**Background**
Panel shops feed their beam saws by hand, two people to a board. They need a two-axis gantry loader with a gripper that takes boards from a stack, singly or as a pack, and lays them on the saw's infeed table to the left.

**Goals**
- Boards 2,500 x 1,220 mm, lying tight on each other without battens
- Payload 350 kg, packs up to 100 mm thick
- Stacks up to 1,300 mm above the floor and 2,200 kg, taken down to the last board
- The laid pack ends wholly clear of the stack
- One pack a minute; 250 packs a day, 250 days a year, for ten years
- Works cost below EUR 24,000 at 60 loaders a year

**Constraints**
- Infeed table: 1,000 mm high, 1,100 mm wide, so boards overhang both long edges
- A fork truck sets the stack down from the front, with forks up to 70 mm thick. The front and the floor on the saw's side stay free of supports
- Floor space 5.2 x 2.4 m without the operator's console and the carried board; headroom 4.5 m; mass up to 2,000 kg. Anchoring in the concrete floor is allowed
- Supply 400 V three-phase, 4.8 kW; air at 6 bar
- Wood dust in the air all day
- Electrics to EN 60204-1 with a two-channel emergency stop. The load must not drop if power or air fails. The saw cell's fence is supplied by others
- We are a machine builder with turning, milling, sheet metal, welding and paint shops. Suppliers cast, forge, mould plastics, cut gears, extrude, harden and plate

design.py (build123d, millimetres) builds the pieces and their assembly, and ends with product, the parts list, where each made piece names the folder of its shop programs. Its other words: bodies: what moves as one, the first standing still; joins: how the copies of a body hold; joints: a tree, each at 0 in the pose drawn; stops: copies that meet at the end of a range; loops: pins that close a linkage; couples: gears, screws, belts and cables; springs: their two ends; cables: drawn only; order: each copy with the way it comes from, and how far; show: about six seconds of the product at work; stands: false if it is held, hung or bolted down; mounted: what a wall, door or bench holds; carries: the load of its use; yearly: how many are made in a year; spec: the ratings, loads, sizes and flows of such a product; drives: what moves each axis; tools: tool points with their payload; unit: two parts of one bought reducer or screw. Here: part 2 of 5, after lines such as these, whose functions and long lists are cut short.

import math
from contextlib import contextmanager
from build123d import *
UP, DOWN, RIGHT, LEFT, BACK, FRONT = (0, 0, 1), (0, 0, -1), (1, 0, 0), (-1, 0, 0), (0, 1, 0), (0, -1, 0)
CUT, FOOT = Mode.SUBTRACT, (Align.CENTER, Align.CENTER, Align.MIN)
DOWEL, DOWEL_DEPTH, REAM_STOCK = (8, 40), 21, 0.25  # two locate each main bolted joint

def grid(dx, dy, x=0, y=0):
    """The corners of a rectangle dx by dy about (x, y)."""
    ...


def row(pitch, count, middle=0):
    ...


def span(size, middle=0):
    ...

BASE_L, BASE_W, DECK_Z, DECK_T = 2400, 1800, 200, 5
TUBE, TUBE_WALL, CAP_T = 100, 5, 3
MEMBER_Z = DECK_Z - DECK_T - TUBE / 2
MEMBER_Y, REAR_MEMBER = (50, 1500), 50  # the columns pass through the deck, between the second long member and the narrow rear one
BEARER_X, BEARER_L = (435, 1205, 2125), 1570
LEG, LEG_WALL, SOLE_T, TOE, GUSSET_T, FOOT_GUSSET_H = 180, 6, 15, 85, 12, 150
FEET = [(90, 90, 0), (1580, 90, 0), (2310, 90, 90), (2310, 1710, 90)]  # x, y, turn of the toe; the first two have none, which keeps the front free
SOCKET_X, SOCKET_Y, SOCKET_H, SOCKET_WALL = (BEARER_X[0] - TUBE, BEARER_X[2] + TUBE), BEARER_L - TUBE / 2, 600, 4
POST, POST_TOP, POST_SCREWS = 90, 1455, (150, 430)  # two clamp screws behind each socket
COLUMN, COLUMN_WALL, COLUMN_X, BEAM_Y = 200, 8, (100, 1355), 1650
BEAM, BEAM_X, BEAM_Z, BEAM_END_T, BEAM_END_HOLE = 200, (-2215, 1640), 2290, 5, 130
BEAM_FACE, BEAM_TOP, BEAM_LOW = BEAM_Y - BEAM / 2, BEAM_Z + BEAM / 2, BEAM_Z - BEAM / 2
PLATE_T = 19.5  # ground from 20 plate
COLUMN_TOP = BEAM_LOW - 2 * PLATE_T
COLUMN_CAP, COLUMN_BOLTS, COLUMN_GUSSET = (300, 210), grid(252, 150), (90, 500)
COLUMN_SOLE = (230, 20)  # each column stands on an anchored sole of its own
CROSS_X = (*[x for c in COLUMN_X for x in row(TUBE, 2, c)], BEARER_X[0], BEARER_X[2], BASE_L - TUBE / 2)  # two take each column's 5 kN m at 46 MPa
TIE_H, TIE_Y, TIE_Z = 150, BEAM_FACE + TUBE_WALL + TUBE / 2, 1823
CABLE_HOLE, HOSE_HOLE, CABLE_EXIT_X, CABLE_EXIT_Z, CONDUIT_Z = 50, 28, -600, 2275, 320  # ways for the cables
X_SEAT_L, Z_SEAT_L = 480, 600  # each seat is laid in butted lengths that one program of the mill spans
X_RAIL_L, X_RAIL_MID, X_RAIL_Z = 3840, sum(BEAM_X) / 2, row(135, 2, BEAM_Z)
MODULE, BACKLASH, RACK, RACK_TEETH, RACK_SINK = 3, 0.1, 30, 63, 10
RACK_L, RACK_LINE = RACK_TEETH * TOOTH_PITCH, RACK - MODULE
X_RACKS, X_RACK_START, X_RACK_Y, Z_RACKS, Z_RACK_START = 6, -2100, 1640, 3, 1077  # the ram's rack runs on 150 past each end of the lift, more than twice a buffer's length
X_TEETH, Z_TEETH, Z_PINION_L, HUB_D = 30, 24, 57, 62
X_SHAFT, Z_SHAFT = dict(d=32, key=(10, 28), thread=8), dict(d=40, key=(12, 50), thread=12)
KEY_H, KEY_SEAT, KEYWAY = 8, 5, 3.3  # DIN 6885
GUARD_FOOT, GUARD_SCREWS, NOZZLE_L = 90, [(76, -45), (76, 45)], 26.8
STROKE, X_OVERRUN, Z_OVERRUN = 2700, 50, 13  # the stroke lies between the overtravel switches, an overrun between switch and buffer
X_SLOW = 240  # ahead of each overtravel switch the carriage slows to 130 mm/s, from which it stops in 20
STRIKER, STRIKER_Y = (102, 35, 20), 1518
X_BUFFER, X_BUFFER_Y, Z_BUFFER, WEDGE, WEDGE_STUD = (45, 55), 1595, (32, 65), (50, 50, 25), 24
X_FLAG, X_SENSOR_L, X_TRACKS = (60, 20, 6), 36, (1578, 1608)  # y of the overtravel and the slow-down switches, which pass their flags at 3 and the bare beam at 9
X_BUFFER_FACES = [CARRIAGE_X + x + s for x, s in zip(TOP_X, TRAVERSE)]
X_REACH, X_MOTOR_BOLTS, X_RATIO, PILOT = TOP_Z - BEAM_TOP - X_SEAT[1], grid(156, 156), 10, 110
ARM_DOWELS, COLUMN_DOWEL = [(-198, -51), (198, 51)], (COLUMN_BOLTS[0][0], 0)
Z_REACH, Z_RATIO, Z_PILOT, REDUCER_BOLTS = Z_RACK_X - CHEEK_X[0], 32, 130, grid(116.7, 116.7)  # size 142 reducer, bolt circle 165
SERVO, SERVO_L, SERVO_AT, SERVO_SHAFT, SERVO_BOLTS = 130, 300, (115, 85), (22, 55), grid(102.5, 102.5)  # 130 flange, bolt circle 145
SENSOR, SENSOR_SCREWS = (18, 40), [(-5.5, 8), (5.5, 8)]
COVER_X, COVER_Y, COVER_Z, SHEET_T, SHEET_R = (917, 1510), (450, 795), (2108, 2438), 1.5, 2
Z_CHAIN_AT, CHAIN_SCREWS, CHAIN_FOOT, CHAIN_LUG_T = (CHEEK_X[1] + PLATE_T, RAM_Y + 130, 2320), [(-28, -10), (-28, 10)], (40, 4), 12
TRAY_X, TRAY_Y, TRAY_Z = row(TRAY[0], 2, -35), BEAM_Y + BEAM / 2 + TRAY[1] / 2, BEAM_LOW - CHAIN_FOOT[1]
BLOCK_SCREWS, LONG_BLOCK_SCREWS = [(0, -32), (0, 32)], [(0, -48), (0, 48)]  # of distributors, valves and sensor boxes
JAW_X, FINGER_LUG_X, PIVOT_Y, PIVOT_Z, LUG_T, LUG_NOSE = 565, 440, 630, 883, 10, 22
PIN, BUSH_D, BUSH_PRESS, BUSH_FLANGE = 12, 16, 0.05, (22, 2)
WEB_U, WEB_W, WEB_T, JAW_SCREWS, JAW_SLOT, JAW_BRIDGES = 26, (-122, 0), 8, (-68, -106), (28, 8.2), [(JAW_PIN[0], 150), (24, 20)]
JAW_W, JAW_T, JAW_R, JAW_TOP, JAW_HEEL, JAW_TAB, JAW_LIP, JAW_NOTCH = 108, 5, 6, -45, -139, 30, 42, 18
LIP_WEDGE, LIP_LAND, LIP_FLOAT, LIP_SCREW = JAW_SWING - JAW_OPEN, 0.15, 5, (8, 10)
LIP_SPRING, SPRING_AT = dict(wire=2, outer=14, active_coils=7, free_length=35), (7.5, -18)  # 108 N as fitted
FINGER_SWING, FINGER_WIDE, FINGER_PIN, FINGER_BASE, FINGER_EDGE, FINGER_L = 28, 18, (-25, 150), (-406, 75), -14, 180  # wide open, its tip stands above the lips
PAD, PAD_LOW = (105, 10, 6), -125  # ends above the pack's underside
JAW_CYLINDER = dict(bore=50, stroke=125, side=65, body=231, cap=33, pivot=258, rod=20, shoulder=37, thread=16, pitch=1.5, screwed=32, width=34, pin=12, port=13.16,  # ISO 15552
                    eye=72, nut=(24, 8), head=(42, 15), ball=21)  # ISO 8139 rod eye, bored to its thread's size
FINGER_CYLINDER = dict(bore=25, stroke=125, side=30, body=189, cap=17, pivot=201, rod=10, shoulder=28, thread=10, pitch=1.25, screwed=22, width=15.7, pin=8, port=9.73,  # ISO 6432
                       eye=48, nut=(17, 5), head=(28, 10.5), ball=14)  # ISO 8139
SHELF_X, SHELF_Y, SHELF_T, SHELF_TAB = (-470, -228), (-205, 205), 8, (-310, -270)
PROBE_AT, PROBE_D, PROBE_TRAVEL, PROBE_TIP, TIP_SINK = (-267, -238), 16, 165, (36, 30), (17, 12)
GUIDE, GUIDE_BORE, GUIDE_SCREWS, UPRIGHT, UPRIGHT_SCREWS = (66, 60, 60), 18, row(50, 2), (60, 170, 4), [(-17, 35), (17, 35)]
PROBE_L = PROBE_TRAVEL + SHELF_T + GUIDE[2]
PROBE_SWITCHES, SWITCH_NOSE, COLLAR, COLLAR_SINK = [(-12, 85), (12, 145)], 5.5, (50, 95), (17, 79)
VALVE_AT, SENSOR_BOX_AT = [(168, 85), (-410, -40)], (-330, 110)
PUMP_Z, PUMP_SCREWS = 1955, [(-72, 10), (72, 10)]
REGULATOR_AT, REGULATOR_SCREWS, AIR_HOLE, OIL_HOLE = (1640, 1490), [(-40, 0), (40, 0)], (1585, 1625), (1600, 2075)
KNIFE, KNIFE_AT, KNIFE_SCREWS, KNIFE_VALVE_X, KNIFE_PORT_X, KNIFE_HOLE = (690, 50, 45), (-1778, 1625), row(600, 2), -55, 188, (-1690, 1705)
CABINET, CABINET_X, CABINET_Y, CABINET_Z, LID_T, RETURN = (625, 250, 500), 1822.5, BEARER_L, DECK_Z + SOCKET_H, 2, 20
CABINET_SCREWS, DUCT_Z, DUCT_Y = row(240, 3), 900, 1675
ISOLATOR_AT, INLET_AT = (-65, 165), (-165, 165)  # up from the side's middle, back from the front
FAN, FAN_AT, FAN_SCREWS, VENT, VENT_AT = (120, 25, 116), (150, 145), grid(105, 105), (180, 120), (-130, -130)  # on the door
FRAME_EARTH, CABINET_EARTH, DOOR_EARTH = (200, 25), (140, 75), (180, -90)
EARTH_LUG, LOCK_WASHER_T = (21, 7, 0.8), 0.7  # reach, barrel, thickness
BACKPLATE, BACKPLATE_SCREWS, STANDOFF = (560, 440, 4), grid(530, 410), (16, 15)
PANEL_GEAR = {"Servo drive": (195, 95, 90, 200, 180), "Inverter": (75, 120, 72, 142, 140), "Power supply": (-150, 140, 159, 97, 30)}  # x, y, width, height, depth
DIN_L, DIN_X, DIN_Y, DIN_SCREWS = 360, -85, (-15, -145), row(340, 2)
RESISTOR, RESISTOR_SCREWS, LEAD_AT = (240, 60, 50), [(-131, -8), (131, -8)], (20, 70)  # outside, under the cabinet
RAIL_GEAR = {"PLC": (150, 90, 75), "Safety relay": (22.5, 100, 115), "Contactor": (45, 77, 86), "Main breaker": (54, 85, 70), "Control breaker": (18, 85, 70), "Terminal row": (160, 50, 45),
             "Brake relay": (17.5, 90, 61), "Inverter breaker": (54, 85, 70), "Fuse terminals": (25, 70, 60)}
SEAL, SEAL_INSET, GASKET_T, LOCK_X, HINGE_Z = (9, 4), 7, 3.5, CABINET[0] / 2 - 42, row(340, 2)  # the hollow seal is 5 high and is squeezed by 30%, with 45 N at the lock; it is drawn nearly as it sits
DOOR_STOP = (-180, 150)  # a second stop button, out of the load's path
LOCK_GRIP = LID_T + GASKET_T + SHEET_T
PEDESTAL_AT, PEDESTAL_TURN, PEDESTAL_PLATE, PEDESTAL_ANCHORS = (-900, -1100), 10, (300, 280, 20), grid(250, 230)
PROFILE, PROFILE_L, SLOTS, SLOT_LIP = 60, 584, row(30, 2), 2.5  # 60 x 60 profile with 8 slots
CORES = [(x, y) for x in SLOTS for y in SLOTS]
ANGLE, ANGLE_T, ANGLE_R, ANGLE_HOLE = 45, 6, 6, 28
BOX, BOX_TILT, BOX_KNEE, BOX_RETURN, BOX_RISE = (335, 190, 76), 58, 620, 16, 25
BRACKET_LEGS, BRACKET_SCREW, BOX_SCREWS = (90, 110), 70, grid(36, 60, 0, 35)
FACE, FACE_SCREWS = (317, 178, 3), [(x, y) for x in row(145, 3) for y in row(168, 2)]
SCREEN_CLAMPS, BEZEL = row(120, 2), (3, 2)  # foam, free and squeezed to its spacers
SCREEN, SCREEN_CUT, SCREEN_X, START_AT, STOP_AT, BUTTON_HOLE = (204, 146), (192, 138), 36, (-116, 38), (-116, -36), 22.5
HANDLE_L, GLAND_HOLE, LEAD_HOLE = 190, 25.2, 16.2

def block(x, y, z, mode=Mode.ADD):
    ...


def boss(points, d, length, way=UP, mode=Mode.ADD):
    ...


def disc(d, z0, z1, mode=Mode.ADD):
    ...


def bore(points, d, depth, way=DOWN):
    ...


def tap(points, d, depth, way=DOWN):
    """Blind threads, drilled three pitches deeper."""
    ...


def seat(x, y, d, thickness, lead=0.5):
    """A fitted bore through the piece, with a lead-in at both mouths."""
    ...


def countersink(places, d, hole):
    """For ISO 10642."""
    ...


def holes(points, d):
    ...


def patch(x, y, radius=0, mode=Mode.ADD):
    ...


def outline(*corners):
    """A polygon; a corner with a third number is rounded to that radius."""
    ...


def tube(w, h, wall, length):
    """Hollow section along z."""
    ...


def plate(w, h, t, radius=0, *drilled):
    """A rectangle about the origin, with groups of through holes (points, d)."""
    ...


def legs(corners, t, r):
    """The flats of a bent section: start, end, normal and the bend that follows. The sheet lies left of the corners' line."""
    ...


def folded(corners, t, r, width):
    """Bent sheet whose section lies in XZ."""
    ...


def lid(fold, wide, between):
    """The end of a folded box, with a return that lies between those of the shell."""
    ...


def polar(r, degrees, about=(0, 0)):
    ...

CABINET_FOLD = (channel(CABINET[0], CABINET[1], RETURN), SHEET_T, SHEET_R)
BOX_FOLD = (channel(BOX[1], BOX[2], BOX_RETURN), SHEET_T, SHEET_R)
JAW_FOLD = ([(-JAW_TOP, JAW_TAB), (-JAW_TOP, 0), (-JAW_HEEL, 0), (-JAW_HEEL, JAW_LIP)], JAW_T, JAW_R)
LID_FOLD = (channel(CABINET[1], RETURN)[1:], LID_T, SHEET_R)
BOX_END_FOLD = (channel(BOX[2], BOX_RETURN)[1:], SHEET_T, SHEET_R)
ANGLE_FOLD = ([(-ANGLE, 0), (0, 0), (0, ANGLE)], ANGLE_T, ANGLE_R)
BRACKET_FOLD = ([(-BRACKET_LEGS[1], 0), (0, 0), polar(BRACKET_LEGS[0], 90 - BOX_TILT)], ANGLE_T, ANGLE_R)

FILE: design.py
def make_jaw_plate():
    root, tip, inward, _ = legs(*JAW_FOLD)[-1]
    run = (root - tip).normalized() * JAW_T / math.tan(math.radians(LIP_WEDGE))
    edge = tip + inward * LIP_LAND
    with BuildPart() as piece:
        add(folded(*JAW_FOLD, JAW_W))
        bore([(-w, 0, 0) for w in JAW_SCREWS], 6, JAW_T, UP)
        bore([(-JAW_TOP, 0, WEB_U - SPRING_AT[0])], DOWEL[0] + 1, JAW_T, RIGHT)
        extrude(Plane.XZ * outline(*[(p.X, p.Y) for p in (edge, edge + inward * JAW_T, edge + inward * JAW_T + run)]), JAW_W, both=True, mode=CUT)
        block((-JAW_HEEL - 14, -JAW_HEEL + JAW_LIP), span(JAW_NOTCH), (0, 2 * JAW_LIP), CUT)
    return piece.part


def make_finger():
    u, w = FINGER_PIN
    with BuildPart() as piece:
        with BuildSketch():
            add(outline((FINGER_EDGE, -FINGER_L, 10), (16, -FINGER_L, 10), (24, 70, 60), (u + 8, w + 15, 10), (u - 15, w + 5, 10), (-5, 72, 30), (FINGER_EDGE, 15, 30)))
            holes([FINGER_PIN], 8)
        extrude(amount=LUG_T)
        seat(0, 0, BUSH_D, LUG_T)
    return piece.part


def make_finger_pad():
    return plate(*PAD, 1)


def make_shelf():
    with BuildPart() as piece:
        with BuildSketch():
            patch(SHELF_X, SHELF_Y, 6)
            patch((SHELF_TAB[0], SHELF_X[1]), (SHELF_TAB[1], 0), 6)
            holes([PROBE_AT], PROBE_D + 4)
            holes([(PROBE_AT[0] + x, PROBE_AT[1]) for x in GUIDE_SCREWS], 6.6)
            holes([(at[0] + x, at[1] + y) for at, points in ((VALVE_AT[1], LONG_BLOCK_SCREWS), (SENSOR_BOX_AT, BLOCK_SCREWS)) for x, y in points], 5)
        extrude(amount=SHELF_T)
    return piece.part


def make_probe_guide():
    with BuildPart() as piece:
        Box(*GUIDE, align=FOOT)
        seat(0, 0, GUIDE_BORE, GUIDE[2])
        tap([(x, 0, 0) for x in GUIDE_SCREWS], 6, 15, UP)
        tap([(x, -GUIDE[1] / 2, z) for x, z in UPRIGHT_SCREWS], 5, 13, BACK)
    return piece.part


def make_probe_upright():
    with BuildPart() as piece:
        with BuildSketch():
            patch(span(UPRIGHT[0]), (2, UPRIGHT[1]), 2)
            with Locations(*[(x, z - 5) for x, z in UPRIGHT_SCREWS]):
                SlotOverall(26, 5.5, rotation=90, mode=CUT)
            with Locations(*[(x, 118) for x, _ in PROBE_SWITCHES]):
                SlotOverall(80, 8.5, rotation=90, mode=CUT)
        extrude(amount=UPRIGHT[2])
    return piece.part


def make_probe_rod():
    with BuildPart() as piece:
        disc(PROBE_D, 0, PROBE_L)
        chamfer(piece.edges().filter_by(GeomType.CIRCLE), 0.5)
        tap([(0, 0, 0)], 8, 16, UP)
        tap([(0, 0, PROBE_L)], 8, 16)
    return piece.part


def make_probe_collar():
    d, high = COLLAR
    with BuildPart() as piece:
        disc(d, 0, high)
        chamfer(piece.edges().filter_by(GeomType.CIRCLE), 0.5)
        disc(9, 0, high, CUT)
        disc(COLLAR_SINK[0], high - COLLAR_SINK[1], high, CUT)
    return piece.part


def make_probe_tip():
    d, high = PROBE_TIP
    with BuildPart() as piece:
        disc(d, 0, high)
        chamfer(piece.edges().filter_by(GeomType.CIRCLE), 2)
        disc(9, 0, high, CUT)
        disc(TIP_SINK[0], 0, TIP_SINK[1], CUT)
    return piece.part


# Cabinet
def make_cabinet_bearer():
    start = COLUMN_X[1] + COLUMN / 2
    with BuildPart() as piece:
        add(tube(TUBE, TUBE, TUBE_WALL, SOCKET_X[1] + TUBE / 2 - CAP_T - start))
        bore([(15, TUBE / 2, CABINET_X + x - start) for x in CABINET_SCREWS], 5, TUBE_WALL, FRONT)
        bore([(TUBE / 2, z, CABINET_X + x - start) for x, z in RESISTOR_SCREWS], 5, TUBE_WALL, LEFT)
    return piece.part


def make_duct():
    return tube(TUBE, TUBE, TUBE_WALL, CABINET_X - CABINET[0] / 2 - COLUMN_X[1] - COLUMN / 2)


def make_cabinet_shell():
    """Seen from the door: x is toward the column, y up."""
    half = CABINET[0] / 2
    with BuildPart() as piece:
        add(folded(*CABINET_FOLD, CABINET[2] - 2 * LID_T))
        bore([(-half, *ISOLATOR_AT)], BUTTON_HOLE, SHEET_T, RIGHT)
        bore([(-half, *INLET_AT)], GLAND_HOLE, SHEET_T, RIGHT)
        bore([(half, DUCT_Z - CABINET_Z - CABINET[2] / 2, DUCT_Y - CABINET_Y)], 80, SHEET_T, LEFT)
    return piece.part


def make_cabinet_floor():
    """x is to the back, y to the left."""
    screws = [(x, TUBE / 2 + 15 - CABINET[1] / 2) for x in CABINET_SCREWS]
    with BuildPart() as piece:
        add(make_cabinet_roof())
        for points, d in ((screws, 6), ([FRAME_EARTH], 30), ([LEAD_AT], LEAD_HOLE)):
            bore([(back, -right, 0) for right, back in points], d, LID_T, UP)
    return piece.part


def make_cabinet_roof():
    return lid(LID_FOLD, CABINET[0], CABINET[0] - 2 * RETURN)


def make_door():
    with BuildPart() as piece:
        with BuildSketch():
            RectangleRounded(CABINET[0] - 4, CABINET[2], 4)
            holes([(-LOCK_X, 0)], 19.2)
            holes([DOOR_STOP], BUTTON_HOLE)
            with Locations(*[(VENT_AT[0], y) for y in row(9, 13, VENT_AT[1])]):
                SlotOverall(VENT[0], 6, mode=CUT)  # air inlet
            for y in row(9, 12):
                with Locations((FAN_AT[0], FAN_AT[1] + y)):
                    SlotOverall(round(math.sqrt(FAN[2] ** 2 - 4 * y ** 2)) - 4, 6, mode=CUT)  # outlet
            holes([(FAN_AT[0] + x, FAN_AT[1] + y) for x, y in FAN_SCREWS], 4.5)
        extrude(amount=LID_T)
    return piece.part


def make_door_seal():
    (wide, high), w, h = SEAL, CABINET[0] - 2 * SEAL_INSET, CABINET[2] - 2 * SEAL_INSET
    with BuildPart() as piece:
        for wall, mode in ((0, Mode.ADD), (1, CUT)):
            with BuildSketch(Plane.XY.offset(wall)):
                RectangleRounded(w - 2 * wall, h - 2 * wall, 2 * wide - wall)
                RectangleRounded(w - 2 * (wide - wall), h - 2 * (wide - wall), wide + wall, mode=CUT)
            extrude(amount=high - 2 * wall, mode=mode)
        bore([(0, h / 2 - wide, high / 2)], 2, wide / 2, BACK)  # vent
    return piece.part


def make_standoff():
    with BuildPart() as piece:
        disc(STANDOFF[0], 0, STANDOFF[1])
        disc(6, 0, STANDOFF[1], CUT)
    return piece.part


def gear_screws(name):
    high = PANEL_GEAR[name][3]
    return [(0, -high / 2 - 7), (0, high / 2 + 7)]


def make_backplate():
    gear = [(x + a, y + b) for name, (x, y, *_) in PANEL_GEAR.items() for a, b in gear_screws(name)]
    return plate(*BACKPLATE, 4, (BACKPLATE_SCREWS, 7), (gear + [(DIN_X + x, y) for x in DIN_SCREWS for y in DIN_Y], 4))


# Pedestal
def make_pedestal_plate():
    with BuildPart() as piece:
        add(plate(*PEDESTAL_PLATE, 6, (grid(2 * SLOTS[1], PROFILE + 2 * ANGLE_HOLE), 6), (PEDESTAL_ANCHORS, 12)))  # M10 floor anchors
        countersink([Pos(x, y) * Rot(180, 0, 0) for x, y in CORES], 6, 6.6)
    return piece.part


def make_pedestal_post():
    half = PROFILE / 2
    with BuildPart() as piece:
        with BuildSketch():
            RectangleRounded(PROFILE, PROFILE, 2)
            Circle(12, mode=CUT)
            holes(CORES, 4.8)
            with PolarLocations(half, 4):
                with Locations(*[(0, y) for y in SLOTS]):
                    Polygon((0, -4), (0, 4), (-SLOT_LIP, 4), (-SLOT_LIP, 7.5), (-5, 7.5), (-9, 3.5), (-9, -3.5), (-5, -7.5), (-SLOT_LIP, -7.5), (-SLOT_LIP, -4), align=None, mode=CUT)
        extrude(amount=PROFILE_L)
        tap([(x, y, 0) for x, y in CORES], 6, 18, UP)
    return piece.part


def make_foot_angle():
    with BuildPart() as piece:
        add(folded(*ANGLE_FOLD, PROFILE))
        bore([(-ANGLE_HOLE, y, 0) for y in SLOTS], 6.6, ANGLE_T, UP)
        bore([(0, y, ANGLE_HOLE) for y in SLOTS], 6.6, ANGLE_T, LEFT)
    return piece.part


def make_box_bracket():
    (x, z), (a, c) = polar(BRACKET_SCREW, 90 - BOX_TILT), polar(1, 180 - BOX_TILT)
    with BuildPart() as piece:
        add(folded(*BRACKET_FOLD, PROFILE))
        bore([(-BOX_RISE - up, across, 0) for across, up in BOX_SCREWS], 5, ANGLE_T, UP)
        bore([(x, y, z) for y in SLOTS], 6.6, ANGLE_T, (a, 0, c))
    return piece.part


def make_box_shell():
    """x runs down the slope of the face."""
    with BuildPart() as piece:
        add(folded(*BOX_FOLD, BOX[0] - 2 * SHEET_T))
        bore([(-up, across, 0) for across, up in BOX_SCREWS], 5.5, SHEET_T, UP)
        bore([(-BOX[1] / 2, y, BOX[2] / 2) for y in span(HANDLE_L)], 5.5, SHEET_T, RIGHT)
        bore([(BOX[1] / 2, 0, BOX[2] / 2)], GLAND_HOLE, SHEET_T, LEFT)
        bore([(-up, across, BOX[2]) for across, up in FACE_SCREWS], 4.2, SHEET_T)  # M3 clinch nuts
    return piece.part


def make_box_end():
    return lid(BOX_END_FOLD, BOX[1], BOX[1] - 2 * BOX_RETURN)


def make_box_bezel():
    with BuildPart() as piece:
        with BuildSketch():
            RectangleRounded(BOX[0] - 2, BOX[1] - 2, 4)
            RectangleRounded(BOX[0] - 2 * BOX_RETURN, BOX[1] - 2 * BOX_RETURN - 2, 4, mode=CUT)
            holes(FACE_SCREWS, 6)
        extrude(amount=BEZEL[0])
    return piece.part


def make_face_plate():
    with BuildPart() as piece:
        with BuildSketch():
            RectangleRounded(FACE[0], FACE[1], 3)
            patch(span(SCREEN_CUT[0], SCREEN_X), span(SCREEN_CUT[1]), 0, CUT)  # 7 inch panel cut-out
            holes([START_AT, STOP_AT], BUTTON_HOLE)  # 22 mm buttons
            holes(FACE_SCREWS, 3.4)
        extrude(amount=FACE[2])
    return piece.part


# Standard parts
HEADS = {"ISO4762": {3: (5.5, 3), 4: (7, 4), 5: (8.5, 5), 6: (10, 6), 8: (13, 8), 10: (16, 10), 12: (18, 12), 16: (24, 16)},
         "ISO7380": {3: (5.7, 1.65), 4: (7.6, 2.2), 5: (9.5, 2.75), 6: (10.5, 3.3), 8: (14, 4.4)}}
SHOULDER = {16: (12, 18, 24, 11), 12: (10, 16, 18, 8), 10: (8, 13, 16, 7), 8: (6, 11, 13, 5.5)}  # ISO 7379: thread, its length, head, its height


def hexagon(flats, z0, z1, mode=Mode.ADD):
    extrude(Pos(0, 0, z0) * outline(*[polar(flats / math.sqrt(3), 60 * k) for k in range(6)]), z1 - z0, mode=mode)


def screw(standard, d, length):
    head, high = HEADS[standard][d]
    with BuildPart() as piece:
        disc(head, 0, high)
        if standard == "ISO7380":
            chamfer(piece.edges().group_by(Axis.Z)[-1], 0.7 * high)
        disc(d, -length, 0)
        hexagon(d * (0.6 if standard == "ISO7380" else 0.8), high * 0.45, high, CUT)
        chamfer(piece.edges().group_by(Axis.Z)[0], 0.4)
    return piece.part


def sunk_screw(d, length):
    with BuildPart() as piece:
        disc(d, -length, 0)
        chamfer(piece.edges().group_by(Axis.Z)[0], 0.1 * d)
        with Locations((0, 0, -0.62 * d)):
            Cone(d / 2, 1.12 * d, 0.62 * d, align=FOOT)
        hexagon(2 * d / 3, -0.35 * d, 0, CUT)
    return piece.part


def dowel(d, length):
    with BuildPart() as piece:
        disc(d, 0, length)
        chamfer(piece.edges().filter_by(GeomType.CIRCLE), d / 10)
    return piece.part


def nut(d, flats, high):
    with BuildPart() as piece:
        hexagon(flats, 0, high)
        disc(d, 0, high, CUT)
    return piece.part


def ring(inside, outside, high):
    with BuildPart() as piece:
        disc(outside, 0, high)
        disc(inside, 0, high, CUT)
    return piece.part


def shoulder_screw(d, length):
    thread, screwed, head, high = SHOULDER[d]
    with BuildPart() as piece:
        disc(d - 0.05, 0, length)
        disc(thread, -screwed, 0)
        disc(head, length, length + high)
        hexagon(d / 2, length + 0.4 * high, length + high, CUT)
    return piece.part


def make_stud():
    with BuildPart() as piece:
        disc(20, -90, 0)
        chamfer(piece.edges().filter_by(GeomType.CIRCLE), 0.6)
    return piece.part


def key(shaft):
    floor, (wide, length) = shaft["d"] / 2 - KEY_SEAT, shaft["key"]
    with BuildPart() as piece:
        block((floor, floor + KEY_H), span(wide), (2, 2 + length))
    return piece.part


def make_slot_nut():
    with BuildPart() as piece:
        block(span(7.8), span(12), (-7.5, -0.8))
        block(span(14.6), span(12), (-4.8, -SLOT_LIP))
        disc(6, -8, 0, CUT)
    return piece.part


def buffer(d, length):
    with BuildPart() as piece:
        disc(d, 0, length)
        chamfer(piece.edges().group_by(Axis.Z)[-1], 2)
        disc(8, -12, 0)
    return piece.part


# Guides
def rail_section(size, play):
    w, n, h = size["w"] / 2 + play, size["waist"] / 2 + play, size["h"]
    side = [(w, 0), (w, 0.45 * h), (n, 0.58 * h), (n, 0.68 * h), (w, 0.8 * h), (w, h + play)]
    return Plane.YZ * outline(*side, *[(-y, z) for y, z in reversed(side)])


def rail(size, length, screws):
    with BuildPart() as piece:
        extrude(rail_section(size, 0), length / 2, both=True)
        with Locations(*[(x, 0, size["h"]) for x in screws]):
            CounterBoreHole(size["hole"] / 2, size["head"] / 2, size["sink"], size["h"])
    return piece.part


def rail_cap(size):
    """Flush over a screw, so that no dust gets under the wipers."""
    with BuildPart() as piece:
        disc(size["head"], -2.5, 0)
    return piece.part


def guide_block(size):
    with BuildPart() as piece:
        block(span(size["steel"]), span(size["body"]), (size["gap"], size["top"]))
        block(span(size["steel"]), span(size["wide"]), (size["top"] - size["flange"], size["top"]))
        block(span(size["long"]), span(size["body"] - 2), (size["gap"], size["top"] - 2))  # end caps with wipers
        extrude(rail_section(size, 0.05), size["long"], both=True, mode=CUT)
        bore([(x, y, size["top"]) for x, y in size["holes"]], size["thread"], size["flange"])
    return piece.part


# Drives; z = 0 is the mounting face
def output_shaft(shaft, reach, hub):
    """The keyed end of a gearbox's shaft, with the shoulder for its pinion."""
    d, (wide, length) = shaft["d"], shaft["key"]
    disc(d - 0.02, 0.5 - reach, hub - reach)
    disc(d + 8, hub - reach, 40)
    block((d / 2 - KEY_SEAT, d), span(wide), (2 - reach, 2 + length - reach), CUT)
    disc(shaft["thread"], -reach, 25 - reach, CUT)


def make_gear_motor_housing():
    with BuildPart() as piece:
        disc(168, 315, 395)  # fan cowl
        chamfer(piece.edges().group_by(Axis.Z)[-1], 20)
        with BuildSketch(Plane.XY.offset(160)):
            Circle(68)
            with PolarLocations(73, 32):
                Rectangle(16, 4)
        extrude(amount=155)
        disc(160, 145, 160)
        with BuildSketch():
            RectangleRounded(150, 150, 35)
        extrude(amount=145)
        add(plate(186, 186, 14, 14, (X_MOTOR_BOLTS, 12)))
        disc(PILOT, -4, 0)
        block((64, 118), span(90), (160, 285))  # terminal box and its lid
        block((112, 124), span(96), (156, 289))
        boss([(124, y, z) for y, z in grid(78, 115, 0, 222)], 8, 2, RIGHT)
        boss([(98, -20, 160)], 24, 22, DOWN)  # gland
        with PolarLocations(0, 1, -50):
            block((66, 83), span(40), (185, 290))  # rating plate
        for a in (-85, 35, 155):  # the cowl's screws
            boss([(*polar(82, a), 327)], 10, 5, (*polar(1, a), 0))
        for d, z0, z1 in ((40.1, -4, 40), (120, 39.9, 82), (20.1, 82, 330), (81, 169.9, 290.1), (140, 322, 374)):  # rooms of wheel, rotor, brake and fan
            disc(d, z0, z1, CUT)
        bore([(*polar(r, a), 395) for r, step in ((22, 60), (45, 30)) for a in range(0, 360, step)], 10, 21)
    return piece.part


def make_gear_motor_rotor():
    with BuildPart() as piece:
        disc(20, 70, 372)
        disc(80, 170, 290)
        disc(96, 328, 338)  # brake disc
        with Locations((0, 0, 360)):
            with PolarLocations(35, 7):
                Box(60, 3, 20)
    return piece.part


def make_gear_motor_shaft():
    with BuildPart() as piece:
        output_shaft(X_SHAFT, X_REACH, RACK)
        disc(116, 40, 80)
        disc(20.1, 69.9, 80, CUT)
    return piece.part


def make_reducer_housing():
    up, back = SERVO_AT
    with BuildPart() as piece:
        add(plate(142, 142, 14, 10, (REDUCER_BOLTS, 11)))
        disc(138, 0, back + SERVO / 2)
        disc(Z_PILOT - 0.03, -15, 0)
        chamfer(piece.edges().group_by(Axis.Z)[0], 0.5)
        boss([(0, 0, back)], 96, up, RIGHT)
        block((up - 20, up), span(SERVO), span(SERVO, back))
        bore([(up, a, back + b) for a, b in SERVO_BOLTS], 8, 20, LEFT)
        bore([(up, 0, back)], PILOT, 6, LEFT)
        bore([(up, 0, back)], 42.1, up, LEFT)
        bore([(up - 59.9, 0, back)], 50.2, 10.2, LEFT)
        for d, z0, z1 in ((48.1, -15, 40), (112, 39.9, 58.1), (40.1, 58, 140.1)):
            disc(d, z0, z1, CUT)
    return piece.part


def make_reducer_output():
    with BuildPart() as piece:
        output_shaft(Z_SHAFT, Z_REACH, Z_PINION_L)
        disc(110, 40, 58)
        disc(40, 58, 140)
    return piece.part


def make_reducer_input():  # a keyed hollow shaft, about the servo's flange
    d, length = SERVO_SHAFT
    with BuildPart() as piece:
        disc(42, 21 - SERVO_AT[0], -10)
        disc(50, -70, -60)
        disc(d, -length - 1, -10, CUT)
        block((0, d / 2 + 2.8), span(6), (-length - 1, -10), CUT)
    return piece.part


def make_servo_case():
    with BuildPart() as piece:
        with BuildSketch():
            Rectangle(SERVO, SERVO)
            with Locations(*grid(SERVO, SERVO)):
                RectangleRounded(48, 48, 10, mode=CUT)
        extrude(amount=SERVO_L)
        for z in (40, 220):  # seams of the end shield and the brake
            with BuildSketch(Plane.XY.offset(z)):
                Rectangle(SERVO + 2, SERVO + 2)
                Rectangle(SERVO - 4, SERVO - 4, mode=CUT)
            extrude(amount=3, mode=CUT)
        add(plate(SERVO, SERVO, 14, 6, (SERVO_BOLTS, 9)))
        with BuildSketch(Plane.XY.offset(SERVO_L)):  # encoder cap
            RegularPolygon(45, 8, rotation=22.5)
        extrude(amount=48)
        disc(PILOT - 0.03, -5, 0)
        for z, d in ((270, 30), (236, 22)):  # keyed angle plugs: power with brake, and encoder
            block((SERVO / 2, SERVO / 2 + 34), span(d), span(d, z))
            boss([(SERVO / 2 + 20, 0, z)], d - 4, 45, BACK)
        for d, z0, z1 in ((SERVO_SHAFT[0] + 0.1, -5, 335), (71, 44.9, 210.1), (92, 238, 254)):
            disc(d, z0, z1, CUT)
    return piece.part


def make_servo_rotor():
    d, length = SERVO_SHAFT
    with BuildPart() as piece:
        disc(d - 0.02, -length, 334)
        block((0, d / 2 + 2.5), span(6), (3 - length, -12))
        disc(70, 45, 210)
        disc(90, 240, 252)  # brake disc
    return piece.part


def chain_pins(size):
    r, mid = size["radius"], size["high"] / 2
    pitch = 2 * r * math.sin(math.pi / 2 / size["bend"])
    end = size["fixed"] * pitch
    return ([(k * pitch, mid) for k in range(size["fixed"])] + [polar(r, 180 * k / size["bend"] - 90, (end, mid + r)) for k in range(size["bend"] + 1)]
            + [(end - k * pitch, mid + 2 * r) for k in range(1, size["moving"] + 1)])


def cable_chain(size, foot):
    pins, high, half = chain_pins(size), size["high"] - 0.6, size["wide"] / 2
    links = [(Pos((a[0] + b[0]) / 2, (a[1] + b[1]) / 2) * Rot(0, 0, math.degrees(math.atan2(b[1] - a[1], b[0] - a[0])))) for a, b in zip(pins, pins[1:])]
    with BuildPart() as piece:
        for odd in (0, 1):
            with BuildSketch(Plane.XZ.offset(half - 2.5 - 2.5 * odd), Plane.XZ.offset(2.5 * odd - half)):
                with Locations(*links[odd::2]):
                    SlotCenterToCenter(math.dist(*pins[:2]), high - odd)
            extrude(amount=2.5)
        with BuildSketch(Plane.XZ):
            with Locations(*links):
                with Locations((0, high / 2 - 2.2), (0, 2.2 - high / 2)):
                    Rectangle(0.6 * math.dist(*pins[:2]), 2.4)
        extrude(amount=half - 1, both=True)
        block((-CHAIN_FOOT[0], 0), span(size["wide"] - 1), (foot, foot + 3))
        bore([(x, y, foot) for x, y in CHAIN_SCREWS], 5.5, 3, UP)
    return piece.part


def chain_bracket(size):
    """The moving end. x = 0 is the last link's pin, z = 0 the face that is screwed on"""
    length, t = CHAIN_FOOT
    with BuildPart() as piece:
        block((-length, 10), span(size["wide"] + 5), (-size["high"], 0))
        block((-length, 10), span(size["wide"] + 0.2), (-size["high"], -t), CUT)
        bore([(0, -size["wide"], -t - size["high"] / 2)], 8, 2 * size["wide"], BACK)
        bore([(x, y, 0) for x, y in CHAIN_SCREWS], 5, t)
    return piece.part


# Pneumatics; a cylinder's origin is its rear pivot, the rod points up and the ports to +y
def ports(size):
    return [size["pivot"] - size["cap"] / 2, size["pivot"] - size["body"] + size["cap"] / 2]


def cylinder_ways(size, nose):
    front, rear = size["pivot"], size["pivot"] - size["body"]
    boss([(-size["width"] / 2, 0, 0)], 1.9 * size["pin"] + 3, size["width"], RIGHT)
    block(span(size["width"]), span(1.9 * size["pin"] + 3), (0, rear))
    bore([(-size["width"] / 2, 0, 0)], size["pin"], size["width"], RIGHT)
    disc(size["bore"], rear + size["cap"], front - size["cap"], CUT)
    disc(size["rod"] + 0.1, front - size["cap"], front + nose, CUT)
    bore([(0, size["side"] / 2, z) for z in ports(size)], size["port"], 7, FRONT)


def make_jaw_cylinder():
    size = JAW_CYLINDER
    with BuildPart() as piece:
        with BuildSketch(*[Plane.XY.offset(z - size["cap"] / 2) for z in ports(size)]):
            RectangleRounded(size["side"], size["side"], 6)
        extrude(amount=size["cap"])
        with BuildSketch(Plane.XY.offset(ports(size)[1])):
            RectangleRounded(size["side"] - 3, size["side"] - 3, 8)
            with PolarLocations(size["side"] / 2 - 1.5, 4):
                Rectangle(8, 6, mode=CUT)  # sensor slots
            with PolarLocations(size["side"] / 2 - 4.5, 4):
                Rectangle(2, 7.5, mode=CUT)
        extrude(amount=size["body"] - size["cap"])
        disc(40, size["pivot"], size["pivot"] + 26)
        bore([(x, y, size["pivot"]) for x, y in grid(46.5, 46.5)], 9, 6)
        cylinder_ways(size, 26)
    return piece.part


def make_finger_cylinder():
    size = FINGER_CYLINDER
    with BuildPart() as piece:
        boss([(0, 0, z - size["cap"] / 2) for z in ports(size)], size["side"], size["cap"])
        disc(27, *reversed(ports(size)))
        disc(22, size["pivot"], size["pivot"] + 22)
        cylinder_ways(size, 22)
    return piece.part


def piston_rod(size):
    start, end = size["pivot"] - size["body"] + size["cap"], size["pivot"] + size["shoulder"]
    with BuildPart() as piece:
        disc(size["bore"] - 0.1, start, size["pivot"] - size["cap"] - size["stroke"])
        disc(size["rod"], start, end)
        disc(size["thread"], end, end + size["screwed"])
    return piece.part


def rod_eye(size):
    """About its pin, with its lock nut."""
    (d, wide), (flats, high), pin = size["head"], size["nut"], size["thread"]
    with BuildPart() as piece:
        boss([(-wide / 2, 0, 0)], d, wide, RIGHT)
        boss([(-size["ball"] / 2, 0, 0)], pin + 4, size["ball"], RIGHT)
        disc(flats - 2, -size["eye"], 3 - d / 2)
        hexagon(flats, -size["eye"], high - size["eye"])
        disc(pin, -size["eye"], size["screwed"] + 3 - size["eye"], CUT)
        bore([(-size["ball"] / 2, 0, 0)], pin, size["ball"], RIGHT)
    return piece.part


def flow_control(port):
    with BuildPart() as piece:
        disc(port, -6, 0)
        disc(port + 4, 0, 1.6 * port)
        boss([(0, 0, port)], port, 22, RIGHT)
        disc(5, 0, 2.6 * port)
        disc(9, 2.3 * port, 2.7 * port)
    return piece.part


def make_jaw_flow_control():
    port = JAW_CYLINDER["port"]
    with BuildPart() as piece:
        add(flow_control(port))
        boss([(0, 0, port)], 9, 18, BACK)  # the check valve's pilot port
        boss([(0, 0, port)], 7, 13, FRONT)  # bleed button
    return piece.part


def make_reed_switch():
    with BuildPart() as piece:
        block(span(5.9), (0, 7), span(28))
        block(span(6.8), (0, 1.9), span(28))  # springs into the slot
        block(span(3.9), (0, 5), span(28), CUT)
    return piece.part


def make_valve_manifold():
    with BuildPart() as piece:
        add(plate(70, 110, 22, 2, (LONG_BLOCK_SCREWS, 5.5)))
        for x in row(32, 2):
            block(span(27, x), span(80), (22, 56))
            for y in row(58, 2):
                block(span(24, x), span(22, y), (56, 82))  # coils and plugs
            boss([(x, y, 56) for y in row(16, 2)], 13, 14)
        boss([(x, -48, 22) for x in row(44, 2)], 13, 30)  # pressure switch and the regulator of the 1 bar stage
    return piece.part


def air_valve(top):  # on a wall at z = 0, y up; top is its coil or its knob
    with BuildPart() as piece:
        add(plate(50, 110, 22, 2, (LONG_BLOCK_SCREWS, 5.5)))
        block(span(50), span(64), (22, 60))
        boss([(-40, 0, 40)], 18, 80, RIGHT)  # push-in fittings
        boss([(16, -32, 42)], 16, 36, FRONT)  # silencer
        block(span(top[0]), span(top[1]), (60, 85))
    return piece.part


def distributor(wide, d, high, rows, screws=BLOCK_SCREWS):
    with BuildPart() as piece:
        add(plate(wide, math.dist(*screws) + 16, 22, 2, (screws, 5.5)))
        boss([(x, y, 22) for x in span(wide / 2) for y in rows], d, high)
    return piece.part


def make_filter_regulator():
    """On a wall at z = 0, y up."""
    with BuildPart() as piece:
        add(plate(100, 30, 3, 3, (REGULATOR_SCREWS, 6.6)))
        block(span(53), (-26, 30), (3, 72))
        boss([(0, -26, 45)], 48, 86, FRONT)
        boss([(0, -26, 45)], 14, 108, FRONT)  # drain
        boss([(-42, 14, 45)], 18, 84, RIGHT)  # push-in fittings
        disc(42, 72, 90)  # gauge
        for a in range(0, 360, 60):  # windows of the bowl's guard
            x, z = polar(25, a, (0, 45))
            bore([(x, -45, z)], 9, 50, FRONT)
        bore([(0, 30, 45)], 20, 8, FRONT)
        bore([(0, 25, 45)], 26, 3, FRONT)
    return piece.part


def make_regulator_knob():
    with BuildPart() as piece:
        disc(36, 8, 56)
        chamfer(piece.edges().group_by(Axis.Z)[-1], 3)
        disc(42, 0, 8)
        disc(20, -8, 0)
        disc(26, -8, -5)
    return piece.part


def make_oil_pump():
    with BuildPart() as piece:
        block(span(124), (0, 84), (3, 118))
        fillet(piece.edges().filter_by(Axis.Y) + piece.edges().group_by(Axis.Y)[-1], 12)
        block(span(164), (0, 30), (0, 3))
        block(span(128), (0, 8), (0, 120))
        bore([(x, y, 0) for x, y in PUMP_SCREWS], 6.6, 3, UP)
        boss([(0, 0, 60)], 34, 100, FRONT)  # suction tube and float switch
        boss([(-60, 26, 42)], 12, 14, LEFT)  # outlet
    return piece.part


def make_oil_tank():
    with BuildPart() as piece:
        block(span(118), (-118, 0), (6, 114))
        fillet(piece.edges().filter_by(Axis.Y) + piece.edges().group_by(Axis.Y)[0], 14)
        offset(amount=-3, openings=piece.faces().sort_by(Axis.Y)[-1])
        for z in (58, 92):
            block((-62, -58), (-104, 0), span(4, z))  # ribs
    return piece.part


def make_oil_nozzle():
    with BuildPart() as piece:
        hexagon(10, 0, 16)
        disc(6, -8, 0)
        disc(4.5, -NOZZLE_L, 0)
    return piece.part


def make_air_knife():
    length, wide, high = KNIFE
    with BuildPart() as piece:
        block(span(length), span(wide), (-high, 0))
        for z in (-12, -38):
            block(span(length), (-wide / 2, 4 - wide / 2), span(3, z), CUT)
        bore([(x, 0, 0) for x in KNIFE_SCREWS], 9, high)
        bore([(x, 0, -high) for x in KNIFE_SCREWS], 14, 15, UP)
        bore([(KNIFE_VALVE_X + y, 0, -high) for _, y in BLOCK_SCREWS], 5, 12, UP)
        boss([(KNIFE_PORT_X, -wide / 2, -25)], 20, 22, FRONT)
        boss([(length / 2, 0, z) for z in (-12, -34)], 16, 28, RIGHT)
    return piece.part


def make_knife_valve():
    with BuildPart() as piece:
        add(plate(30, 80, 22, 2, (BLOCK_SCREWS, 5.5)))
        block(span(36), span(48), (0, 40))
        boss([(0, -62, 12)], 16, 23, BACK)
        boss([(0, 62, 12)], 22, 23, FRONT)
    return piece.part


# Electrics; panel parts have z = 0 on the panel's outer face
def proximity_switch(side, length):
    with BuildPart() as piece:
        block(span(side), (0, length), (0, side))
        bore([(x, y, 0) for x, y in SENSOR_SCREWS], 3.4, side, UP)
    return piece.part


def make_overtravel_switch():  # its nuts set the gap to the flags
    with BuildPart() as piece:
        disc(12, -PLATE_T - 28, 8)
    return piece.part


def make_probe_switch():
    with BuildPart() as piece:
        disc(8, -UPRIGHT[2] - SWITCH_NOSE, 18)
        hexagon(13, 0, 4)
    return piece.part


def panel_gear(name):
    _, _, w, h, depth = PANEL_GEAR[name]
    with BuildPart() as piece:
        add(plate(w, h + 28, 2, 2, (gear_screws(name), 4.5)))
        block(span(w), span(h), (0, depth))
        block(span(w - 12), (-h / 2, 16 - h / 2), (depth - 14, depth), CUT)  # terminals
        for x in row(w / 6, 5):
            block(span(3, x), (h / 2 - 6, h / 2), (8, depth * 0.6), CUT)
    return piece.part


def make_braking_resistor():
    length, high, depth = RESISTOR
    with BuildPart() as piece:
        add(plate(length + 40, high, 2, 2, ([(x, 0) for x, _ in RESISTOR_SCREWS], 5.5)))
        block(span(length), span(high), (0, depth))
        for x in row(20, 10):  # slots of its guard
            block(span(6, x), span(high - 16), (depth - 4, depth), CUT)
    return piece.part


def make_din_rail():  # EN 60715, 35 x 7.5
    with BuildPart() as piece:
        block(span(DIN_L), span(27), (0, 7.5))
        block(span(DIN_L), span(35), (6.5, 7.5))
        block(span(DIN_L), span(25), (1, 7.5), CUT)
        bore([(x, 0, 0) for x in DIN_SCREWS], 4.5, 1, UP)
    return piece.part


def rail_gear(name):
    w, h, depth = RAIL_GEAR[name]
    with BuildPart() as piece:
        block(span(w), span(h), (4, 0.7 * depth))
        block(span(w), span(0.55 * h), (0.7 * depth, depth))
        block(span(w), span(35.1), (6.4, 7.5), CUT)
        block(span(w), span(34), (4, 6.4), CUT)
    return piece.part


def make_fan():
    side, deep, duct = FAN
    with BuildPart() as piece:
        add(plate(side, side, deep, 4, (FAN_SCREWS, 4.3), ([(0, 0)], duct)))
        disc(42, 1, deep - 1)
        with Locations((0, 0, deep / 2)):
            with PolarLocations(39, 7):
                Box(40, 2, 16, rotation=(35, 0, 0))
    return piece.part


def make_filter_mat():
    return plate(VENT[0] + 24, VENT[1] + 24, 8, 2)


def make_earth_lug():
    reach, barrel, t = EARTH_LUG
    with BuildPart() as piece:
        disc(12, 0, t)
        block((0, 12), span(5), (0, t))
        boss([(reach, 0, barrel / 2)], barrel - 0.4, 12, LEFT)
        disc(6.4, 0, t, CUT)
    return piece.part


def make_clinch_nut():
    with BuildPart() as piece:
        disc(6.3, 0, 1.5)
        disc(4.2, -0.9, 0)
        disc(3, -1, 2, CUT)
    return piece.part


def make_isolator_handle():
    with BuildPart() as piece:
        disc(22, -14, 22)
        disc(52, 22, 28)
        block(span(14), span(64), (28, 40))
    return piece.part


def make_isolator_plate():
    return plate(64, 64, 22, 5, ([(0, 0)], 22.2))


def contact_block(w, h, depth):
    with BuildPart() as piece:
        block(span(w), span(h), (0, depth))
        disc(22, 0, 15, CUT)
    return piece.part


def make_stop_button():
    with BuildPart() as piece:
        disc(40, 20, 34)
        fillet(piece.edges().group_by(Axis.Z)[-1], 8)
        disc(29, 1, 20)
        disc(22, -14, 1)
    return piece.part


def make_start_button():
    with BuildPart() as piece:
        disc(30, 1, 10)
        chamfer(piece.edges().group_by(Axis.Z)[-1], 2)
        disc(22, -14, 13)
    return piece.part


def make_start_legend():
    with BuildPart() as piece:
        with BuildSketch():
            patch(span(32), (-17, 33), 3)
            holes([(0, 0)], 22.2)
        extrude(amount=1)
    return piece.part


def make_touch_screen():
    with BuildPart() as piece:
        add(plate(*SCREEN, 6, 5))
        block(span(156), span(96), (5, 6), CUT)
        block(span(SCREEN_CUT[0] - 0.4), span(SCREEN_CUT[1] - 0.4), (-32, 0))
        for x, y in grid(2 * SCREEN_CLAMPS[1], SCREEN_CUT[1]):
            block(span(10, x), span(8, y), (-22, -16), CUT)
            block(span(11, x), span(2, y - math.copysign(3, y)), (-22, -16), CUT)
    return piece.part

def make_screen_clamp():  # snaps into the screen's side, and its screw bears on the panel's back
    with BuildPart() as piece:
        block(span(10), (-4, 7), (-22, -16))
        block(span(10.8), (-4, -2), (-22, -16))
        block(span(8), (-4, 2), (-22, -16), CUT)
        boss([(0, 3.5, -FACE[2])], 4, 26, DOWN)
    return piece.part


def cable_gland(size, cable_d):
    with BuildPart() as piece:
        disc(size + 3, 0, size + 5)
        chamfer(piece.edges().group_by(Axis.Z)[-1], 3)
        hexagon(size + 5, 0, 7)
        disc(size, -10, 0)
        disc(cable_d, -10, size + 5, CUT)
    return piece.part


def make_grommet():
    with BuildPart() as piece:
        disc(CABLE_HOLE, -COLUMN_WALL, 0)
        disc(CABLE_HOLE + 6, 0, 2)
        disc(CABLE_HOLE + 2, -COLUMN_WALL - 2, -COLUMN_WALL)  # the lip that is pushed through
        disc(CABLE_HOLE - 7, -COLUMN_WALL - 2, 2, CUT)
    return piece.part


def make_hose_bush():
    with BuildPart() as piece:
        disc(HOSE_HOLE + 0.3, -COLUMN_WALL, 0)
        chamfer(piece.edges().group_by(Axis.Z)[0], 1)
        disc(HOSE_HOLE + 5, 0, 2)
        disc(HOSE_HOLE - 7, -COLUMN_WALL, 2, CUT)
    return piece.part


def make_mains_plug():  # IEC 60309
    with BuildPart() as piece:
        Cone(18, 32, 90, align=FOOT)
        disc(70, 90, 100)
        disc(57, 100, 146)
        disc(51, 104, 146, CUT)
        boss([(*polar(15, a), 104) for a in range(0, 360, 72)], 6, 38)
    return piece.part


def make_handle():
    half, high, r = HANDLE_L / 2, 36, 18
    with BuildPart() as piece:
        with BuildLine(Plane.XZ):
            FilletPolyline((-half, 0), (-half, high), (half, high), (half, 0), radius=r)
        with BuildSketch():
            with Locations((-half, 0)):
                Circle(8)
        sweep()
        bore([(-half, 0, 0), (half, 0, 0)], 5, 12, UP)
    return piece.part


def make_hinge_leaf():
    with BuildPart() as piece:
        block((3, 6), (-50, -7), span(60))
        block((3, 6), (-8, 0), (-30, 0))
        disc(11, -30, 0)
        disc(5.9, 0, 26)
    return piece.part


def make_door_leaf():
    with BuildPart() as piece:
        block((8, 40), (-6, -3), span(60))
        block((0, 9), (-6, -3), (0.1, 30))
        disc(11, 0.1, 30)
        disc(6, 0, 30, CUT)
    return piece.part


def make_lock_body():
    with BuildPart() as piece:
        disc(27, 0, 5)
        disc(19, 0.1 - LOCK_GRIP, 0)
        disc(12.1, -LOCK_GRIP, 5, CUT)
    return piece.part


def make_lock_plug():
    with BuildPart() as piece:
        disc(12, -LOCK_GRIP, 5.1)
        disc(16, 5.1, 8)
        block(span(8), span(8), (-LOCK_GRIP - 4.5, -LOCK_GRIP))
        block(span(2), span(10), (6, 8), CUT)
    return piece.part


def make_lock_tongue():
    with BuildPart() as piece:
        side = [(9, -LOCK_GRIP - 4), (9, -LOCK_GRIP - 2), (2, -LOCK_GRIP)]  # its ramp draws the door onto the seal
        extrude(Plane.YZ.offset(-13) * outline(*side, *[(-y, z) for y, z in reversed(side)]), 22, both=True)
        block(span(18), span(18), (-LOCK_GRIP - 4, -LOCK_GRIP))
        block(span(8), span(8), (-LOCK_GRIP - 4, -LOCK_GRIP), CUT)
    return piece.part


# Assembly: each copy's place, body and joins, in the order in which it is fitted
PLACES, BODIES, JOINS, JOINTS, LOOPS, STOPS, SPRINGS, STEPS, SCREWS = {}, {"frame": []}, [], [], [], [], [], [[]], {}


def facing(origin, z, x=None):
    return Plane(origin, x_dir=x, z_dir=z).location


def to_right(*origin):
    return facing(origin, RIGHT, BACK)


def to_left(*origin):
    return facing(origin, LEFT, FRONT)


def to_front(*origin):
    return facing(origin, FRONT, RIGHT)


def to_back(*origin):
    return facing(origin, BACK, LEFT)


def spot(place, *point):
    return [round(v, 3) for v in (place * Pos(*point)).position]


def way_of(place, way=UP):
    return [round(v, 6) + 0.0 for v in (place * Pos(*way)).position - place.position]


def over(place, points, z=0):
    return [place * Pos(x, y, z) for x, y in points]


def under(place, points, z=0):
    return [place * Pos(x, y, z) * Rot(180, 0, 0) for x, y in points]


def step(names, way, travel):
    STEPS[-1].append({"put": names, "from": list(way), "travel": travel})


def further(way, travel):
    """Adds a move to the last step's way out."""
    last = STEPS[-1][-1]
    first = last.pop("travel")
    last["path"] = [[v * first for v in last.pop("from")], [v * travel for v in way]]


def join(names, kind, partners):
    """Joins copies to one partner, or in equal shares to several."""
    JOINS.extend([name, partners[k * len(partners) // len(names)], kind] for k, name in enumerate(names))


def copies(piece, places, on):
    placed = PLACES.setdefault(piece, [])
    names = [f"{piece}-{len(placed) + k + 1}" for k in range(len(places))]
    placed.extend(places)
    BODIES.setdefault(on, []).extend(names)
    return names


def fit(piece, places, way=None, travel=60, on="frame", **joins):
    """Brings copies to their places; without a way, each comes down its own z."""
    places = places if isinstance(places, list) else [places]
    names, ways = copies(piece, places, on), [tuple(way or way_of(p)) for p in places]
    for one in dict.fromkeys(ways):
        step([n for n, w in zip(names, ways) if w == one], one, travel)
    for kind, partners in joins.items():
        join(names, kind, partners)
    return names


def drive(d, length, places, on="frame", standard="ISO4762"):
    name = {"ISO4762": "Cap", "ISO7380": "Button", "ISO10642": "Sunk"}[standard] + f" screw M{d}x{length}"
    SCREWS[name] = (standard, d, length)
    return fit(name, places, None, length + 5, on)


def button(d, length, places, on="frame"):
    return drive(d, length, places, on, "ISO7380")


def fit_dowels(places, first, second, on="frame"):
    """Driven in flush with the places."""
    join(fit("Dowel", [p * Pos(0, 0, -DOWEL[1]) for p in places], on=on, press=first), "press", second)


def fit_seats(piece, middles, length, total, **words):
    """Lays bars end to end."""
    return [name for x in row(length, round(total / length)) for name in fit(piece, [m * Pos(x, 0) for m in middles], **words)]


@contextmanager
def aside(name, way, travel):
    STEPS.append([])
    yield
    steps = STEPS.pop()
    STEPS[-1].append({"group": name, "steps": steps})
    step(["@" + name], way, travel)


def joint(name, kind, on, place, travel=None, moves=None, **more):
    JOINTS.append({"name": name, "type": kind, "on": on, "moves": moves or name, "at": spot(place, 0, 0, 0), "axis": way_of(place), **({"range": list(travel)} if travel else {}), **more})


# Base, columns and posts
feet = [Pos(x, y) * Rot(0, 0, turn) for x, y, turn in FEET]
soles = fit("Plain sole", feet[:2]) + fit("Sole", feet[2:])
foot_legs = fit("Leg", [f * Pos(0, 0, SOLE_T) for f in feet], weld=soles)
column_soles = fit("Column sole", [Pos(x + (COLUMN_SOLE[0] - COLUMN) / 2, BEAM_Y) for x in COLUMN_X])  # the left one ends flush with the deck
columns = [fit(piece, Pos(x, BEAM_Y, COLUMN_SOLE[1]), weld=[sole])[0] for piece, x, sole in zip(("Left column", "Right column"), COLUMN_X, column_soles)]
members = fit("Long member", [to_right(CAP_T, y, MEMBER_Z) for y in MEMBER_Y], FRONT)
REAR_Y = BASE_W - REAR_MEMBER / 2
rear = fit("Rear member", to_right(CAP_T, REAR_Y, MEMBER_Z), BACK, 120, weld=foot_legs[3:])
join(foot_legs[:3], "weld", members[:1])
join(columns * 2, "weld", members[1:] + rear)
crossing = [fit("Cross member", to_back(x, MEMBER_Y[0] + TUBE / 2, MEMBER_Z), UP, 120)[0] for x in CROSS_X]
join(crossing * 2, "weld", members)
join(members[1:] + rear, "weld", fit("End member", to_back(CROSS_X[-1], BEAM_FACE, MEMBER_Z), UP, 120))
fit("Tube cap", [p for y in MEMBER_Y for p in (to_left(CAP_T, y, MEMBER_Z), to_right(BASE_L - CAP_T, y, MEMBER_Z))], weld=members)
fit("Rear cap", [to_left(CAP_T, REAR_Y, MEMBER_Z), to_right(BASE_L - CAP_T, REAR_Y, MEMBER_Z)], weld=rear)
join(fit("Foot gusset", [f * to_left(x + GUSSET_T / 2, -LEG / 2, SOLE_T) for f in feet[2:] for x in span(LEG - 2 * GUSSET_T)], UP, 200, weld=soles[2:]), "weld", foot_legs[2:])
deck = fit("Deck", Pos(BASE_L / 2, BASE_W / 2, DECK_Z - DECK_T), UP, COLUMN_TOP)
join(members + rear + crossing, "weld", deck)
bearers = fit("Bearer", [to_back(x, CAP_T, DECK_Z + TUBE / 2) for x in BEARER_X], UP, weld=deck)
fit("Tube cap", [p for x in BEARER_X for p in (to_front(x, CAP_T, DECK_Z + TUBE / 2), to_back(x, BEARER_L - CAP_T, DECK_Z + TUBE / 2))], weld=bearers)
join(fit("Column gusset", [to_left(x + GUSSET_T / 2, BEAM_FACE, DECK_Z) for c in COLUMN_X for x in span(156, c)], FRONT, weld=columns), "weld", deck)
caps = [Pos(x, BEAM_Y, COLUMN_TOP) for x in COLUMN_X]
column_caps = fit("Column cap", caps, weld=columns)
join(columns, "weld", fit("Tie", to_right(COLUMN_X[0] + COLUMN / 2, TIE_Y, TIE_Z), FRONT, 150))
sockets = fit("Post socket", [Pos(x, SOCKET_Y, DECK_Z) for x in SOCKET_X], UP, 150, weld=deck)
post = Pos(SOCKET_X[1], SOCKET_Y - (TUBE - POST) / 2 + SOCKET_WALL)
fit("Post cap", post * Pos(0, 0, POST_TOP - CAP_T), weld=fit("Post", post * Pos(0, 0, DECK_Z), UP, SOCKET_H + 20))
COLUMN_SIDE, SHELF_Z = COLUMN_X[1] + COLUMN / 2, CABINET_Z - TUBE / 2
ledge = fit("Cabinet bearer", to_right(COLUMN_SIDE, CABINET_Y + TUBE / 2, SHELF_Z), BACK, 220, weld=columns[1:])
join(ledge, "weld", sockets[1:])
stubs = [to_back(x, CABINET_Y + TUBE, SHELF_Z) for x in span(400, CABINET_X)]
ledge += fit("Short member", stubs, weld=ledge)
fit("Tube cap", [to_right(SOCKET_X[1] + TUBE / 2 - CAP_T, CABINET_Y + TUBE / 2, SHELF_Z), *[s * Pos(0, 0, TUBE) for s in stubs]], weld=ledge)
fit("Duct", to_right(COLUMN_SIDE, DUCT_Y, DUCT_Z), weld=columns[1:])
fit("Standoff", [to_back(x, SOCKET_Y + TUBE / 2, DECK_Z + z) for x in SOCKET_X for z in POST_SCREWS], weld=sockets)
drive(6, 25, [post * to_back(0, POST / 2 + 25, DECK_Z + z) for z in POST_SCREWS])

# Beam
x_seats = [to_front(X_RAIL_MID, BEAM_FACE, z) for z in X_RAIL_Z]
wedges = [to_back(X_BUFFER_FACES[0] - X_BUFFER[1], X_BUFFER_Y - WEDGE[2] / 2, BEAM_TOP), to_front(X_BUFFER_FACES[1] + X_BUFFER[1], X_BUFFER_Y + WEDGE[2] / 2, BEAM_TOP)]
on_wedge = facing((0, WEDGE_STUD, WEDGE[2] / 2), LEFT)
with aside("beam", UP, 100):
    beam = fit("Beam", to_right(BEAM_X[0] + BEAM_END_T, BEAM_Y, BEAM_Z))
    fit("Beam end", [to_left(BEAM_X[0] + BEAM_END_T, BEAM_Y, BEAM_Z), to_right(BEAM_X[1] - BEAM_END_T, BEAM_Y, BEAM_Z)], weld=beam)
    beam_pads = fit("Beam pad", [facing((x, BEAM_Y, BEAM_LOW), DOWN, RIGHT) for x in COLUMN_X], weld=beam)
    fit_seats("Beam rail seat", x_seats, X_SEAT_L, X_RAIL_L, weld=beam)
    x_rack_seat = fit_seats("Beam rack seat", [Pos(X_RACK_START + X_RACKS * RACK_L / 2, X_RACK_Y + RACK / 2, BEAM_TOP)], RACK_L, X_RACKS * RACK_L, weld=beam)
    fit("Buffer bracket", wedges, UP, weld=beam)
    for piece, y, ahead in zip(("Beam flag", "Slow flag"), X_TRACKS, (0, X_SLOW)):
        fit(piece, [Pos(x + inward * (X_OVERRUN + STRIKER[2] + (SENSOR[0] + ahead - X_FLAG[0]) / 2), y, BEAM_TOP) for x, inward in zip(X_BUFFER_FACES, (1, -1))], weld=beam)
    for x in TRAY_X:
        fit("Chain tray", Pos(x, TRAY_Y, TRAY_Z) * Rot(0, 0, -90), BACK, weld=beam)
    fit("Grommet", [to_back(CABLE_EXIT_X, BEAM_Y + BEAM / 2, CABLE_EXIT_Z), facing((COLUMN_X[1], BEAM_Y, BEAM_LOW), DOWN)], travel=40)
fit_dowels([p for c in caps for p in under(c, [COLUMN_DOWEL], -2)], column_caps, beam_pads)
fit("Washer M16", [p for c in caps for p in under(c, COLUMN_BOLTS)])
drive(16, 40, [p for c in caps for p in under(c, COLUMN_BOLTS, -3)])


def fit_rails(piece, seats, size, seat_t, screws, d, length, on):
    rails = fit(piece, [s * Pos(0, 0, seat_t) for s in seats], on=on)
    drive(d, length, [s * Pos(x, 0, seat_t + size["h"] - size["sink"]) for s in seats for x in screws], on)
    fit(f"{piece} cap", [s * Pos(x, 0, seat_t + size["h"]) for s in seats for x in screws], travel=10, on=on, press=rails)
